Hi Marta, I'd like us to make an equal tee for ultra-high vacuum: a pipe fitting with three flanged ports, two in line and one square to them. Labs and equipment builders use one to add a gauge, valve or pump to a line that's already in place. The parts there have their bolt holes at any angle, yet the branch must point where it's needed and the gauge must sit the right way up. We can count on one end of the run taking a mate that can itself be turned. Expect 1,500 a year in lots of 100 or 200, costing us €90 each at most.

All ports must bolt to anyone's CF40 flange. That means 69 to 70.5 mm across, 12.7 thick to suit customers' bolt sets, and six holes for M6 or 1/4-28 on a 58.7 circle. The gasket recess is 48.3 across. The knife edge is 41.9 across, 0.61 to 0.71 under the face, with a 20° outer flank. Gaskets are copper, 48.13 x 37 x 2.03. Centre to each face is 62.5, so it swaps with tees already in use, and the heating jackets in use close round a diameter of 38.1. Give me at least 30 mm of clear bore between all ports and no more than 1.1 kg, as it often hangs from a gauge port. It must hold 1e-13 mbar and stand repeated baking at 450 °C. Fitters tighten the bolts to 18 N m, and that shouldn't bend anything for good. Someone will also lean on the branch, say 300 N at its flange. A leaking joint must be easy to find with a helium spray.

We're a general precision metalworking firm: sheet work, presses, grinding, milling, TIG welding, turning, heat treatment and a clean room for washing and leak tests. Outside we use foundries, a forge, laser cutters, platers, and merchants who stock metric bar and tube.

**Design reasoning**

**What the vacuum and the fitter ask**

At 1e-13 mbar any trapped pocket of air leaks for weeks, and at 450 °C no rubber or grease survives inside. So the joints are all-metal, every weld reaches the vacuum side, and any gap behind a weld stays open to the room.

The largest force comes from the bolts. By T/(0.2d), 18 N m on M6 gives 18/(0.2 × 0.006) = 15 kN, or 90 kN for six. Low torque, 12 N m, still gives 60 kN. The push on the branch is small beside that: 300 N at the face, 40.5 mm from the end of the collar, makes 12 N m.

**Which ports need to turn**

Six holes repeat every 60°, so a rigid flange can be up to 30° out. Three rigid flanges therefore fail the brief. Three turning ones would work, but each needs two precise pieces instead of one. One end of the run always gets a mate that can turn, so the cost aim settles it: that end has a fixed flange, and the other end and the branch have turning ones. The turnable mate and the free run port let the branch point anywhere, and the free branch port sets the gauge upright.

**A body from tube, not from a block**

A milled block that carries three full flange faces is 125 x 97 x 69 mm. Bored through, it still weighs about 5.4 kg, and it can't take the heating jackets. Castings risk porosity. The body is therefore wrought tube, 38.1 outside with a 1.65 wall, which leaves a 34.8 bore.

Merchants stock metric tube, so both pieces start as annealed seamless 40 x 3 and are bored and turned to size. All but the bolt rings is 304. It bakes bare, it expands with heat almost as copper does, and it costs less than 316L, whose corrosion resistance this duty doesn't need.

**Keeping the weld out of the crotch**

The simplest joint is a branch cut to a saddle and welded straight onto the run. Its seam lies in the sharp corner where bending stress peaks, and it is hard to dress flush. A rounded collar moves the seam away from that corner. Pulling that collar out of the run needs a collar puller. We have none, and our presses can't release a die from inside a closed tube.

So I form the collar on the end of the branch, which is open. It blends into the run with a radius of 2.95 outside and 4.6 in the bore, and ends 22 mm from the centre. The run gets a U-shaped notch, 44.1 long and down to its axis, with R10 corners that an end mill can leave. The uncut half of the tube keeps the two ends in line. The price is a longer seam, about 185 mm against about 140 for a saddle.

To flare the branch, its end is first slotted 10 wide, to 14 mm from the run's axis. That leaves 8 mm of wall to turn round a quarter bend that uses about 6; the rest is trimmed. The flare takes two draws with an anneal between, since I estimate that a single draw would thin the metal by some 40%. The wall at the crotches ends about a quarter thinner, near 1.2 mm.

**A flange that turns without spoiling the seal**

Each turning port is split in two. An insert, welded to the tube, carries the knife edge. A loose bolt ring carries the holes and pushes on the insert's back with a shoulder. The ring's pocket, 48.3 across, also forms the wall that centres the gasket. The insert is 48.1 across, so it has 0.1 of play a side.

The bolts pull 7.7 mm outside the middle of the ring's shoulder, and only 1.6 to 1.9 mm of metal lies beside the holes. With the ring's curve counted, the pull has an arm of 25.4 − 20.7 = 4.7 mm on the section through a hole. At 18 N m that makes 15 kN × 4.7 = 70.5 N m on 119 mm³, or 592 MPa. Annealed 304 yields near 205, and a thicker ring wouldn't suit the bolt sets. The rings are therefore age-hardened A-286, a stainless steel that expands much as 304 does, ordered with a yield of at least 650 MPa.

Two pieces now set the depth of the knife tip: a pocket of 7.6 less an insert height of 6.95 leaves 0.65. With ±0.05 on each, the tip could lie 0.55 to 0.75 deep, outside the standard. Each is held to ±0.02, which gives 0.61 to 0.69. When two faces meet, the tips are 1.30 apart and bite 0.365 into each side of the 2.03 gasket.

An unbolted ring hangs 0.75 off centre on its tube. The eased back edge of the insert and the broken mouth of the pocket give 1.0 of lead-in, so it slides home by hand. It can go back 30 mm to the collar. With the run ring fully back, the branch ring has 15 mm before the two meet.

**Finding a leak, and avoiding a false one**

Every flange has two opposite grooves, 1.5 wide and 1.3 deep, from the rim to the gasket's edge. The gasket reaches 1.0 below each face, so helium gets to it.

The tubes bottom in sockets 5.3 under the faces and are welded from inside. That puts the weld 4 mm below the floor inside the knife edge, and the 0.2 of play round the tube vents to the room.

**Making the flanges**

Flanges, inserts and rings are turned from bar, then drilled for the bolts and grooved on the mill where they need it. The rings' bar is hardened before it is turned, so that no later heat treatment shifts the pocket. The fixed flange has its face, recess and knife edge cut in one chucking, so no second set-up can shift the tip. A flat 0.7 wide at the foot of its recess wall gives a small boring bar room to work. One insert and one ring serve both turning ports, so each runs at 3,000 a year.

**Order of assembly**

1. Seat the branch in the notch over an expanding mandrel, purge with argon, weld right through without filler and dress the seam.
2. Weld on the fixed flange, with one groove pointing along the branch and holes 30° either side.
3. Slide on both rings, pockets outward. They can't go on later.
4. Weld in the inserts, which keep the rings captive.
5. Gauge, helium-test, clean, cap and bag.

**Check against the brief**

- Any hole angle: met. Both rings turn all round; the fixed port relies on its turnable mate.
- CF40 ports: met as drawn with the rings seated: 69.3 across, 12.7 thick, six 6.8 holes on 58.7, recess 48.3, knife edge 41.9 at 20°. The tip depth after welding isn't shown. Even if the lathes hold ±0.02 it can be 0.61, right on the limit, with nothing left for weld distortion. That has to be measured, and the pocket depth set to suit, before release.
- Centre to face: met as drawn, 57.2 + 5.3 = 62.5. Weld shrinkage is to be gauged.
- Heating jackets: met, with 38.1 tube.
- Clear bore: met, 34.8 mm against 30.
- Mass: met, 925 g against 1,100.
- 1e-13 mbar and 450 °C: to be tested, by helium before and after baking.
- Helium spray: met, with grooves at all three ports.
- 18 N m without lasting bend: missed. The A-286 rings clear it by only a tenth when cold, 650 MPa against 592, and a torque factor a tenth below the assumed 0.2 uses that up. Their sum has to be redone for greased bolts and for the yield at 450 °C. The fixed flange is 304, since A-286 cracks easily when welded. By the same sum it carries 74 N m on 203 mm³, about 365 MPa beside its holes, so it may keep a slight dish. The 304 inserts take 90 kN on 456 mm² of shoulder, 197 MPa against 205, which is too close to call. Some of the pull passes straight between the faces once they meet. How much has to be worked out, and whether the fixed flange and the inserts then need a stronger steel that welds; the model has no such change yet. A ring and a fixed flange must also stay flat after 18 N m and baking.
- 300 N on the branch: to be tested. In a plain tube, 300 × 40.5/1,650 mm³ is 7 MPa. The thin crotch sees far more, by my estimate about a quarter of yield.
- €90: not costed; material prices and machining, forming and welding times have to be added up before release. One fixed port, 304 for all that is welded, shared inserts and rings, and stock tube serve it; the A-286 rings cost more to buy and to turn than 304 ones would.

The other weak spot is the flare. Its first pieces must be checked for splits at the crotches.

design.py (build123d, millimetres) builds the pieces and their assembly, and ends with product, the parts list, where each made piece names the folder of its shop programs. Its other words: bodies: what moves as one, the first standing still; joins: how the copies of a body hold; joints: a tree, each at 0 in the pose drawn; after: joints that move first; stops: copies that meet at the end of a range; order: each copy with the way it comes from, and how far; show: about six seconds of the product at work; slack: loose by nature, but captive; yearly: how many are made in a year; spec: the ratings, loads, sizes and flows of such a product; tolerances: datums, sizes and fits that matter, by piece.

FILE: design.py
"""Equal tee for ultra-high vacuum, with one fixed and two rotatable CF40 flanges."""
from math import radians, tan

from build123d import *


# Body
CENTRE_TO_FACE = 62.5
TUBE_D = 38.1
TUBE_WALL = 1.65
COLLAR_H = 22  # the collar's blend ends this far from the centre, on branch and run
# The collar is flared on the branch, not pulled from the run, so the flush seam lies round its foot
SEAM_CORNER_R = 10
SEAM_GAP = 0.05  # at each end of the run's notch
SLOT_W, SLOT_END = 10, 14  # cut across the branch before it is flared, to this far from the run's axis

# CF40 flange face; depths are from the mating face
FLANGE_D = 69.3
FLANGE_T = 12.7
BOLT_CIRCLE = 58.7
BOLT_HOLE_D = 6.8  # clears M6 and 1/4-28
BOLT_COUNT = 6
RECESS_D = 48.3  # centres the CF40 copper gasket
KNIFE_D = 41.9
KNIFE_DEPTH = 0.65
KNIFE_ANGLE = 20
ROOT_W = 0.7  # flat at the foot of the fixed flange's recess wall, clear of the gasket
ROOT_R = 0.2
FLOOR_DEPTH = 1.25
BORE_D = 34.9
GROOVE_W = 1.5  # leak-check grooves
GROOVE_DEPTH = 1.3

# Weld socket for 1.5 inch tube
SOCKET_D = 38.3
SEAT_DEPTH = 5.3

# Rotatable flange
INSERT_PLAY = 0.2  # on the diameter, with room for weld distortion
INSERT_CHAMFER, INSERT_CHAMFER_L = 0.5, 0.8
LEAD_L = 2  # the back of the insert's rim is eased, so that a cocked ring can't wedge on it
LEAD_DROP = 0.2  # a side
POCKET_DEPTH = 7.6
DEPTH_TOL = 0.02  # on pocket and insert, which together set the knife tip: 0.61 to 0.71 deep on a CF40 face
RING_BORE_D = 39.6
RELIEF_W = 1.2  # in the pocket's corner, so that the insert seats flat
RELIEF_DEPTH = 0.2

RIM_CHAMFER = 0.8
EDGE_BREAK = 0.3
MOUTH_BREAK = 0.2  # of the recess and of a ring's shoulder

TUBE_BORE = TUBE_D - 2 * TUBE_WALL
TUBE_END = CENTRE_TO_FACE - SEAT_DEPTH
STRAIGHT_L = TUBE_END - COLLAR_H
INSERT_D = RECESS_D - INSERT_PLAY
ROOT_D = RECESS_D - 2 * ROOT_W
KNIFE_SLOPE = tan(radians(KNIFE_ANGLE))
FIRST_HOLE = 180 / BOLT_COUNT  # degrees from a leak groove
AXIS_Z = FLANGE_D / 2

RING_TRAVEL = 30
BRANCH_RING_BACK = CENTRE_TO_FACE - FLANGE_T - FLANGE_D / 2


def flank_z(d):
    """Height of the knife edge's sealing flank at a diameter."""
    return -KNIFE_DEPTH - (d - KNIFE_D) / 2 * KNIFE_SLOPE


def seal_section(outer_d):
    """Half section from the tube seat through the bore and over the knife edge, as (r, z)."""
    return [(SOCKET_D / 2, -SEAT_DEPTH), (BORE_D / 2, -SEAT_DEPTH), (BORE_D / 2, -FLOOR_DEPTH),
            (KNIFE_D / 2, -FLOOR_DEPTH), (KNIFE_D / 2, -KNIFE_DEPTH), (outer_d / 2, flank_z(outer_d))]


def pocket_section():
    """Half section of a ring's shoulder and of the relief at the foot of its pocket, as (r, z)."""
    relief = RECESS_D / 2 + RELIEF_DEPTH
    return [(RING_BORE_D / 2, -POCKET_DEPTH - MOUTH_BREAK), (RING_BORE_D / 2 + MOUTH_BREAK, -POCKET_DEPTH),
            (relief, -POCKET_DEPTH), (relief, RELIEF_W / 2 - POCKET_DEPTH), (RECESS_D / 2, RELIEF_W - POCKET_DEPTH)]


def lead_section():
    """Half section of the chamfer and taper that lift a hanging ring onto its insert, as (r, z)."""
    eased = INSERT_D / 2 - LEAD_DROP
    return [(eased - INSERT_CHAMFER, -POCKET_DEPTH), (eased, INSERT_CHAMFER_L - POCKET_DEPTH),
            (INSERT_D / 2, LEAD_L - POCKET_DEPTH)]


def bolted_disc(inside, root_r=0):
    """A CF40 disc round the given inner half section, with its mating face on z = 0."""
    with BuildPart() as disc:
        with BuildSketch(Plane.XZ) as section:
            Polygon(*inside, (RECESS_D / 2, 0), (FLANGE_D / 2, 0), (FLANGE_D / 2, -FLANGE_T), align=None)
            chamfer(section.vertices().group_by(Axis.Y)[0].sort_by(Axis.X)[-1], RIM_CHAMFER)
            chamfer(section.vertices().group_by(Axis.Y)[0].sort_by(Axis.X)[0], EDGE_BREAK)
            chamfer(section.vertices().group_by(Axis.Y)[-1].sort_by(Axis.X)[-1], EDGE_BREAK)
            chamfer(section.vertices().group_by(Axis.Y)[-1].sort_by(Axis.X)[0], MOUTH_BREAK)
            if root_r:
                fillet(section.vertices().sort_by_distance(inside[-1])[0], root_r)
        revolve(axis=Axis.Z)
        # Bolt holes, chamfered on both faces
        with Locations(Plane.XY, Plane((0, 0, -FLANGE_T), x_dir=(1, 0, 0), z_dir=(0, 0, -1))):
            with PolarLocations(BOLT_CIRCLE / 2, BOLT_COUNT, FIRST_HOLE):
                CounterSinkHole(BOLT_HOLE_D / 2, BOLT_HOLE_D / 2 + EDGE_BREAK, counter_sink_angle=90)
        # Two opposite leak-check grooves, from the rim to the gasket's edge
        with BuildSketch():
            Rectangle(FLANGE_D, GROOVE_W)
            Rectangle(RECESS_D - GROOVE_W, GROOVE_W, mode=Mode.SUBTRACT)
        extrude(amount=-GROOVE_DEPTH, mode=Mode.SUBTRACT)
    return disc.part


def make_fixed_flange():
    return bolted_disc([(SOCKET_D / 2, -FLANGE_T), *seal_section(ROOT_D), (RECESS_D / 2, flank_z(ROOT_D))], ROOT_R)


def make_bolt_ring():
    return bolted_disc([(RING_BORE_D / 2, -FLANGE_T), *pocket_section()])


def make_insert():
    """The knife edge of a rotatable flange; z = 0 is the face of its seated ring."""
    with BuildPart() as insert:
        with BuildSketch(Plane.XZ) as section:
            Polygon((SOCKET_D / 2, -POCKET_DEPTH), *seal_section(INSERT_D), *reversed(lead_section()), align=None)
            chamfer(section.vertices().group_by(Axis.Y)[0].sort_by(Axis.X)[0], EDGE_BREAK)
        revolve(axis=Axis.Z)
    return insert.part


def seam_outline(gap=0):
    """The branch's share of the body, seen across both axes: a U that reaches down to the run's axis."""
    with BuildSketch() as outline:
        Rectangle(2 * (COLLAR_H + gap), CENTRE_TO_FACE, align=(Align.CENTER, Align.MIN))
        fillet(outline.vertices().group_by(Axis.Y)[0], SEAM_CORNER_R)
    return outline.sketch


def branch_form(d):
    """The outside or the bore on the branch's side of the run's axis; the run lies along X, the branch along Y."""
    with BuildPart() as form:
        # Half of the run: straight, then round the crotch
        with BuildSketch(Plane.YZ.offset(COLLAR_H)) as half:
            Circle(d / 2)
            split(bisect_by=Plane.YZ)
        extrude(amount=STRAIGHT_L)
        revolve(half.sketch.faces(), Axis((COLLAR_H, COLLAR_H, 0), (0, 0, -1)), 90)
        # The cheeks between the crotches
        with BuildSketch():
            Rectangle(COLLAR_H, COLLAR_H, align=Align.MIN)
            with Locations((COLLAR_H, COLLAR_H)):
                Circle(COLLAR_H, mode=Mode.SUBTRACT)
        extrude(amount=d / 2, both=True)
        mirror(about=Plane.YZ)
        # The straight branch
        with BuildSketch(Plane.XZ.offset(-COLLAR_H)):
            Circle(d / 2)
        extrude(amount=-STRAIGHT_L)
    return form.part


def make_run_tube():
    with BuildPart() as tube:
        with BuildSketch(Plane.YZ):
            Circle(TUBE_D / 2)
            Circle(TUBE_BORE / 2, mode=Mode.SUBTRACT)
        extrude(amount=TUBE_END, both=True)
        # The notch that seats the branch
        extrude(seam_outline(SEAM_GAP), amount=TUBE_D, both=True, mode=Mode.SUBTRACT)
    return tube.part


def make_branch_stub():
    with BuildPart() as stub:
        # The flare thins by a quarter at the crotches; its wall is drawn even
        add(branch_form(TUBE_D))
        add(branch_form(TUBE_BORE), mode=Mode.SUBTRACT)
        extrude(seam_outline(), amount=TUBE_D, both=True, mode=Mode.INTERSECT)
    return stub.part


if __name__ == "__main__":
    ring, insert = make_bolt_ring(), make_insert()
    centre, face = Pos(0, 0, AXIS_Z), Pos(0, 0, CENTRE_TO_FACE)
    fixed, run, branch = centre * Rot(0, 90, 90), centre * Rot(0, -90, 0), centre * Rot(-90, 0, 90)
    assembly = Compound(children=[
        centre * make_run_tube(),  # Run tube-1
        centre * make_branch_stub(),  # Branch stub-1
        fixed * face * make_fixed_flange(),  # Fixed flange-1
        run * face * insert,  # Insert-1
        branch * face * insert,  # Insert-2
        run * face * Pos(0, 0, -RING_TRAVEL) * Rot(0, 0, -FIRST_HOLE) * ring,  # Bolt ring-1
        branch * face * Pos(0, 0, -BRANCH_RING_BACK) * ring,  # Bolt ring-2
    ])

MATERIAL = "stainless steel 304"
RING_MATERIAL = "stainless steel A-286"  # age-hardened before turning, yield at least 650 MPa
WELDMENT = ["Run tube-1", "Branch stub-1", "Fixed flange-1", "Insert-1", "Insert-2"]

product = {
    "name": "CF40 equal tee, one fixed and two rotatable flanges",
    "yearly": 1500,
    "pieces": {
        "Run tube": {"folder": "run_tube", "material": MATERIAL, "finish": "matte stainless steel"},
        "Branch stub": {"folder": "branch_stub", "material": MATERIAL, "finish": "matte stainless steel"},
        "Fixed flange": {"folder": "fixed_flange", "material": MATERIAL, "finish": "stainless steel"},
        "Insert": {"folder": "insert", "material": MATERIAL, "finish": "stainless steel"},
        "Bolt ring": {"folder": "bolt_ring", "material": RING_MATERIAL, "finish": "stainless steel"},
    },
    "bodies": {"tee": WELDMENT, "run ring": ["Bolt ring-1"], "branch ring": ["Bolt ring-2"]},
    # The stub sits in the run's notch, astride an expanding mandrel that backs the seam and keeps the run straight.
    # TIG without filler: the stub right through, the flange and the inserts from the vacuum side; beads flush
    "joins": [["Branch stub-1", "Run tube-1", "weld"], ["Fixed flange-1", "Run tube-1", "weld"],
              ["Insert-1", "Run tube-1", "weld"], ["Insert-2", "Branch stub-1", "weld"]],
    # Until they are bolted to a mate the rings hang loose on their tubes, captive behind the inserts, and turn all round.
    # The branch ring waits for the run ring only on its way inward.
    "joints": [
        {"name": "run", "type": "turn-slide", "on": "tee", "moves": "run ring", "slack": True,
         "at": [0, 0, AXIS_Z], "axis": [-1, 0, 0], "range": [0, RING_TRAVEL]},
        {"name": "branch", "type": "turn-slide", "on": "tee", "moves": "branch ring", "slack": True,
         "at": [0, 0, AXIS_Z], "axis": [0, 1, 0], "range": [BRANCH_RING_BACK - RING_TRAVEL, BRANCH_RING_BACK],
         "after": {"run.slide": RING_TRAVEL}},
    ],
    # In service the fitter's six bolts clamp each ring on its insert, which holds its setting
    "stops": [
        {"joint": "run.slide", "at": 0, "between": ["Bolt ring-1", "Branch stub-1"]},
        {"joint": "run.slide", "at": RING_TRAVEL, "between": ["Bolt ring-1", "Insert-1"]},
        {"joint": "branch.slide", "at": BRANCH_RING_BACK - RING_TRAVEL, "between": ["Bolt ring-2", "Branch stub-1"]},
        {"joint": "branch.slide", "at": BRANCH_RING_BACK, "between": ["Bolt ring-2", "Insert-2"]},
    ],
    "order": [
        {"put": ["Run tube-1"]},
        {"put": ["Branch stub-1"], "from": [0, 1, 0], "travel": 30},
        {"put": ["Fixed flange-1"], "from": [1, 0, 0], "travel": 20},
        {"put": ["Bolt ring-1"], "from": [-1, 0, 0], "travel": 50},
        {"put": ["Bolt ring-2"], "from": [0, 1, 0], "travel": 35},
        {"put": ["Insert-1"], "from": [-1, 0, 0], "travel": 20},
        {"put": ["Insert-2"], "from": [0, 1, 0], "travel": 20},
    ],
    "show": [
        {"move": {"run.slide": RING_TRAVEL, "branch.slide": BRANCH_RING_BACK}, "seconds": 2},
        {"move": {"run.turn": 90}, "seconds": 2},
        {"move": {"branch.turn": 90}, "seconds": 2},
    ],
    "tolerances": {
        "Bolt ring": {"datums": [[0, RECESS_D / 2 + 1, 0]],
                      "features": [{"at": [0, KNIFE_D / 2, -POCKET_DEPTH], "place": DEPTH_TOL}]},
        "Insert": {"datums": [[0, KNIFE_D / 2, -KNIFE_DEPTH]],
                   "features": [{"at": [0, KNIFE_D / 2, -POCKET_DEPTH], "place": DEPTH_TOL}]},
    },
    "spec": {
        # A rotatable port is a whole CF40 face once its ring is seated, at the outer end of its slide
        "mates": [["Fixed flange-1", "CF40 flange", [CENTRE_TO_FACE, 0, AXIS_Z], [1, 0, 0]],
                  ["Bolt ring-1", "CF40 flange", [-CENTRE_TO_FACE, 0, AXIS_Z], [-1, 0, 0]],
                  ["Bolt ring-2", "CF40 flange", [0, CENTRE_TO_FACE, AXIS_Z], [0, 1, 0]]],
        "vacuum": WELDMENT, "wetted": WELDMENT, "mbar": 1e-13, "bake_c": 450, "range_c": [-200, 450], "grams": 925,
        "flows": [{"of": "vacuum", "in": mouth, "out": [TUBE_END, 0, AXIS_Z], "bore": 34.5}
                  for mouth in ([-TUBE_END, 0, AXIS_Z], [0, TUBE_END, AXIS_Z])],
    },
}
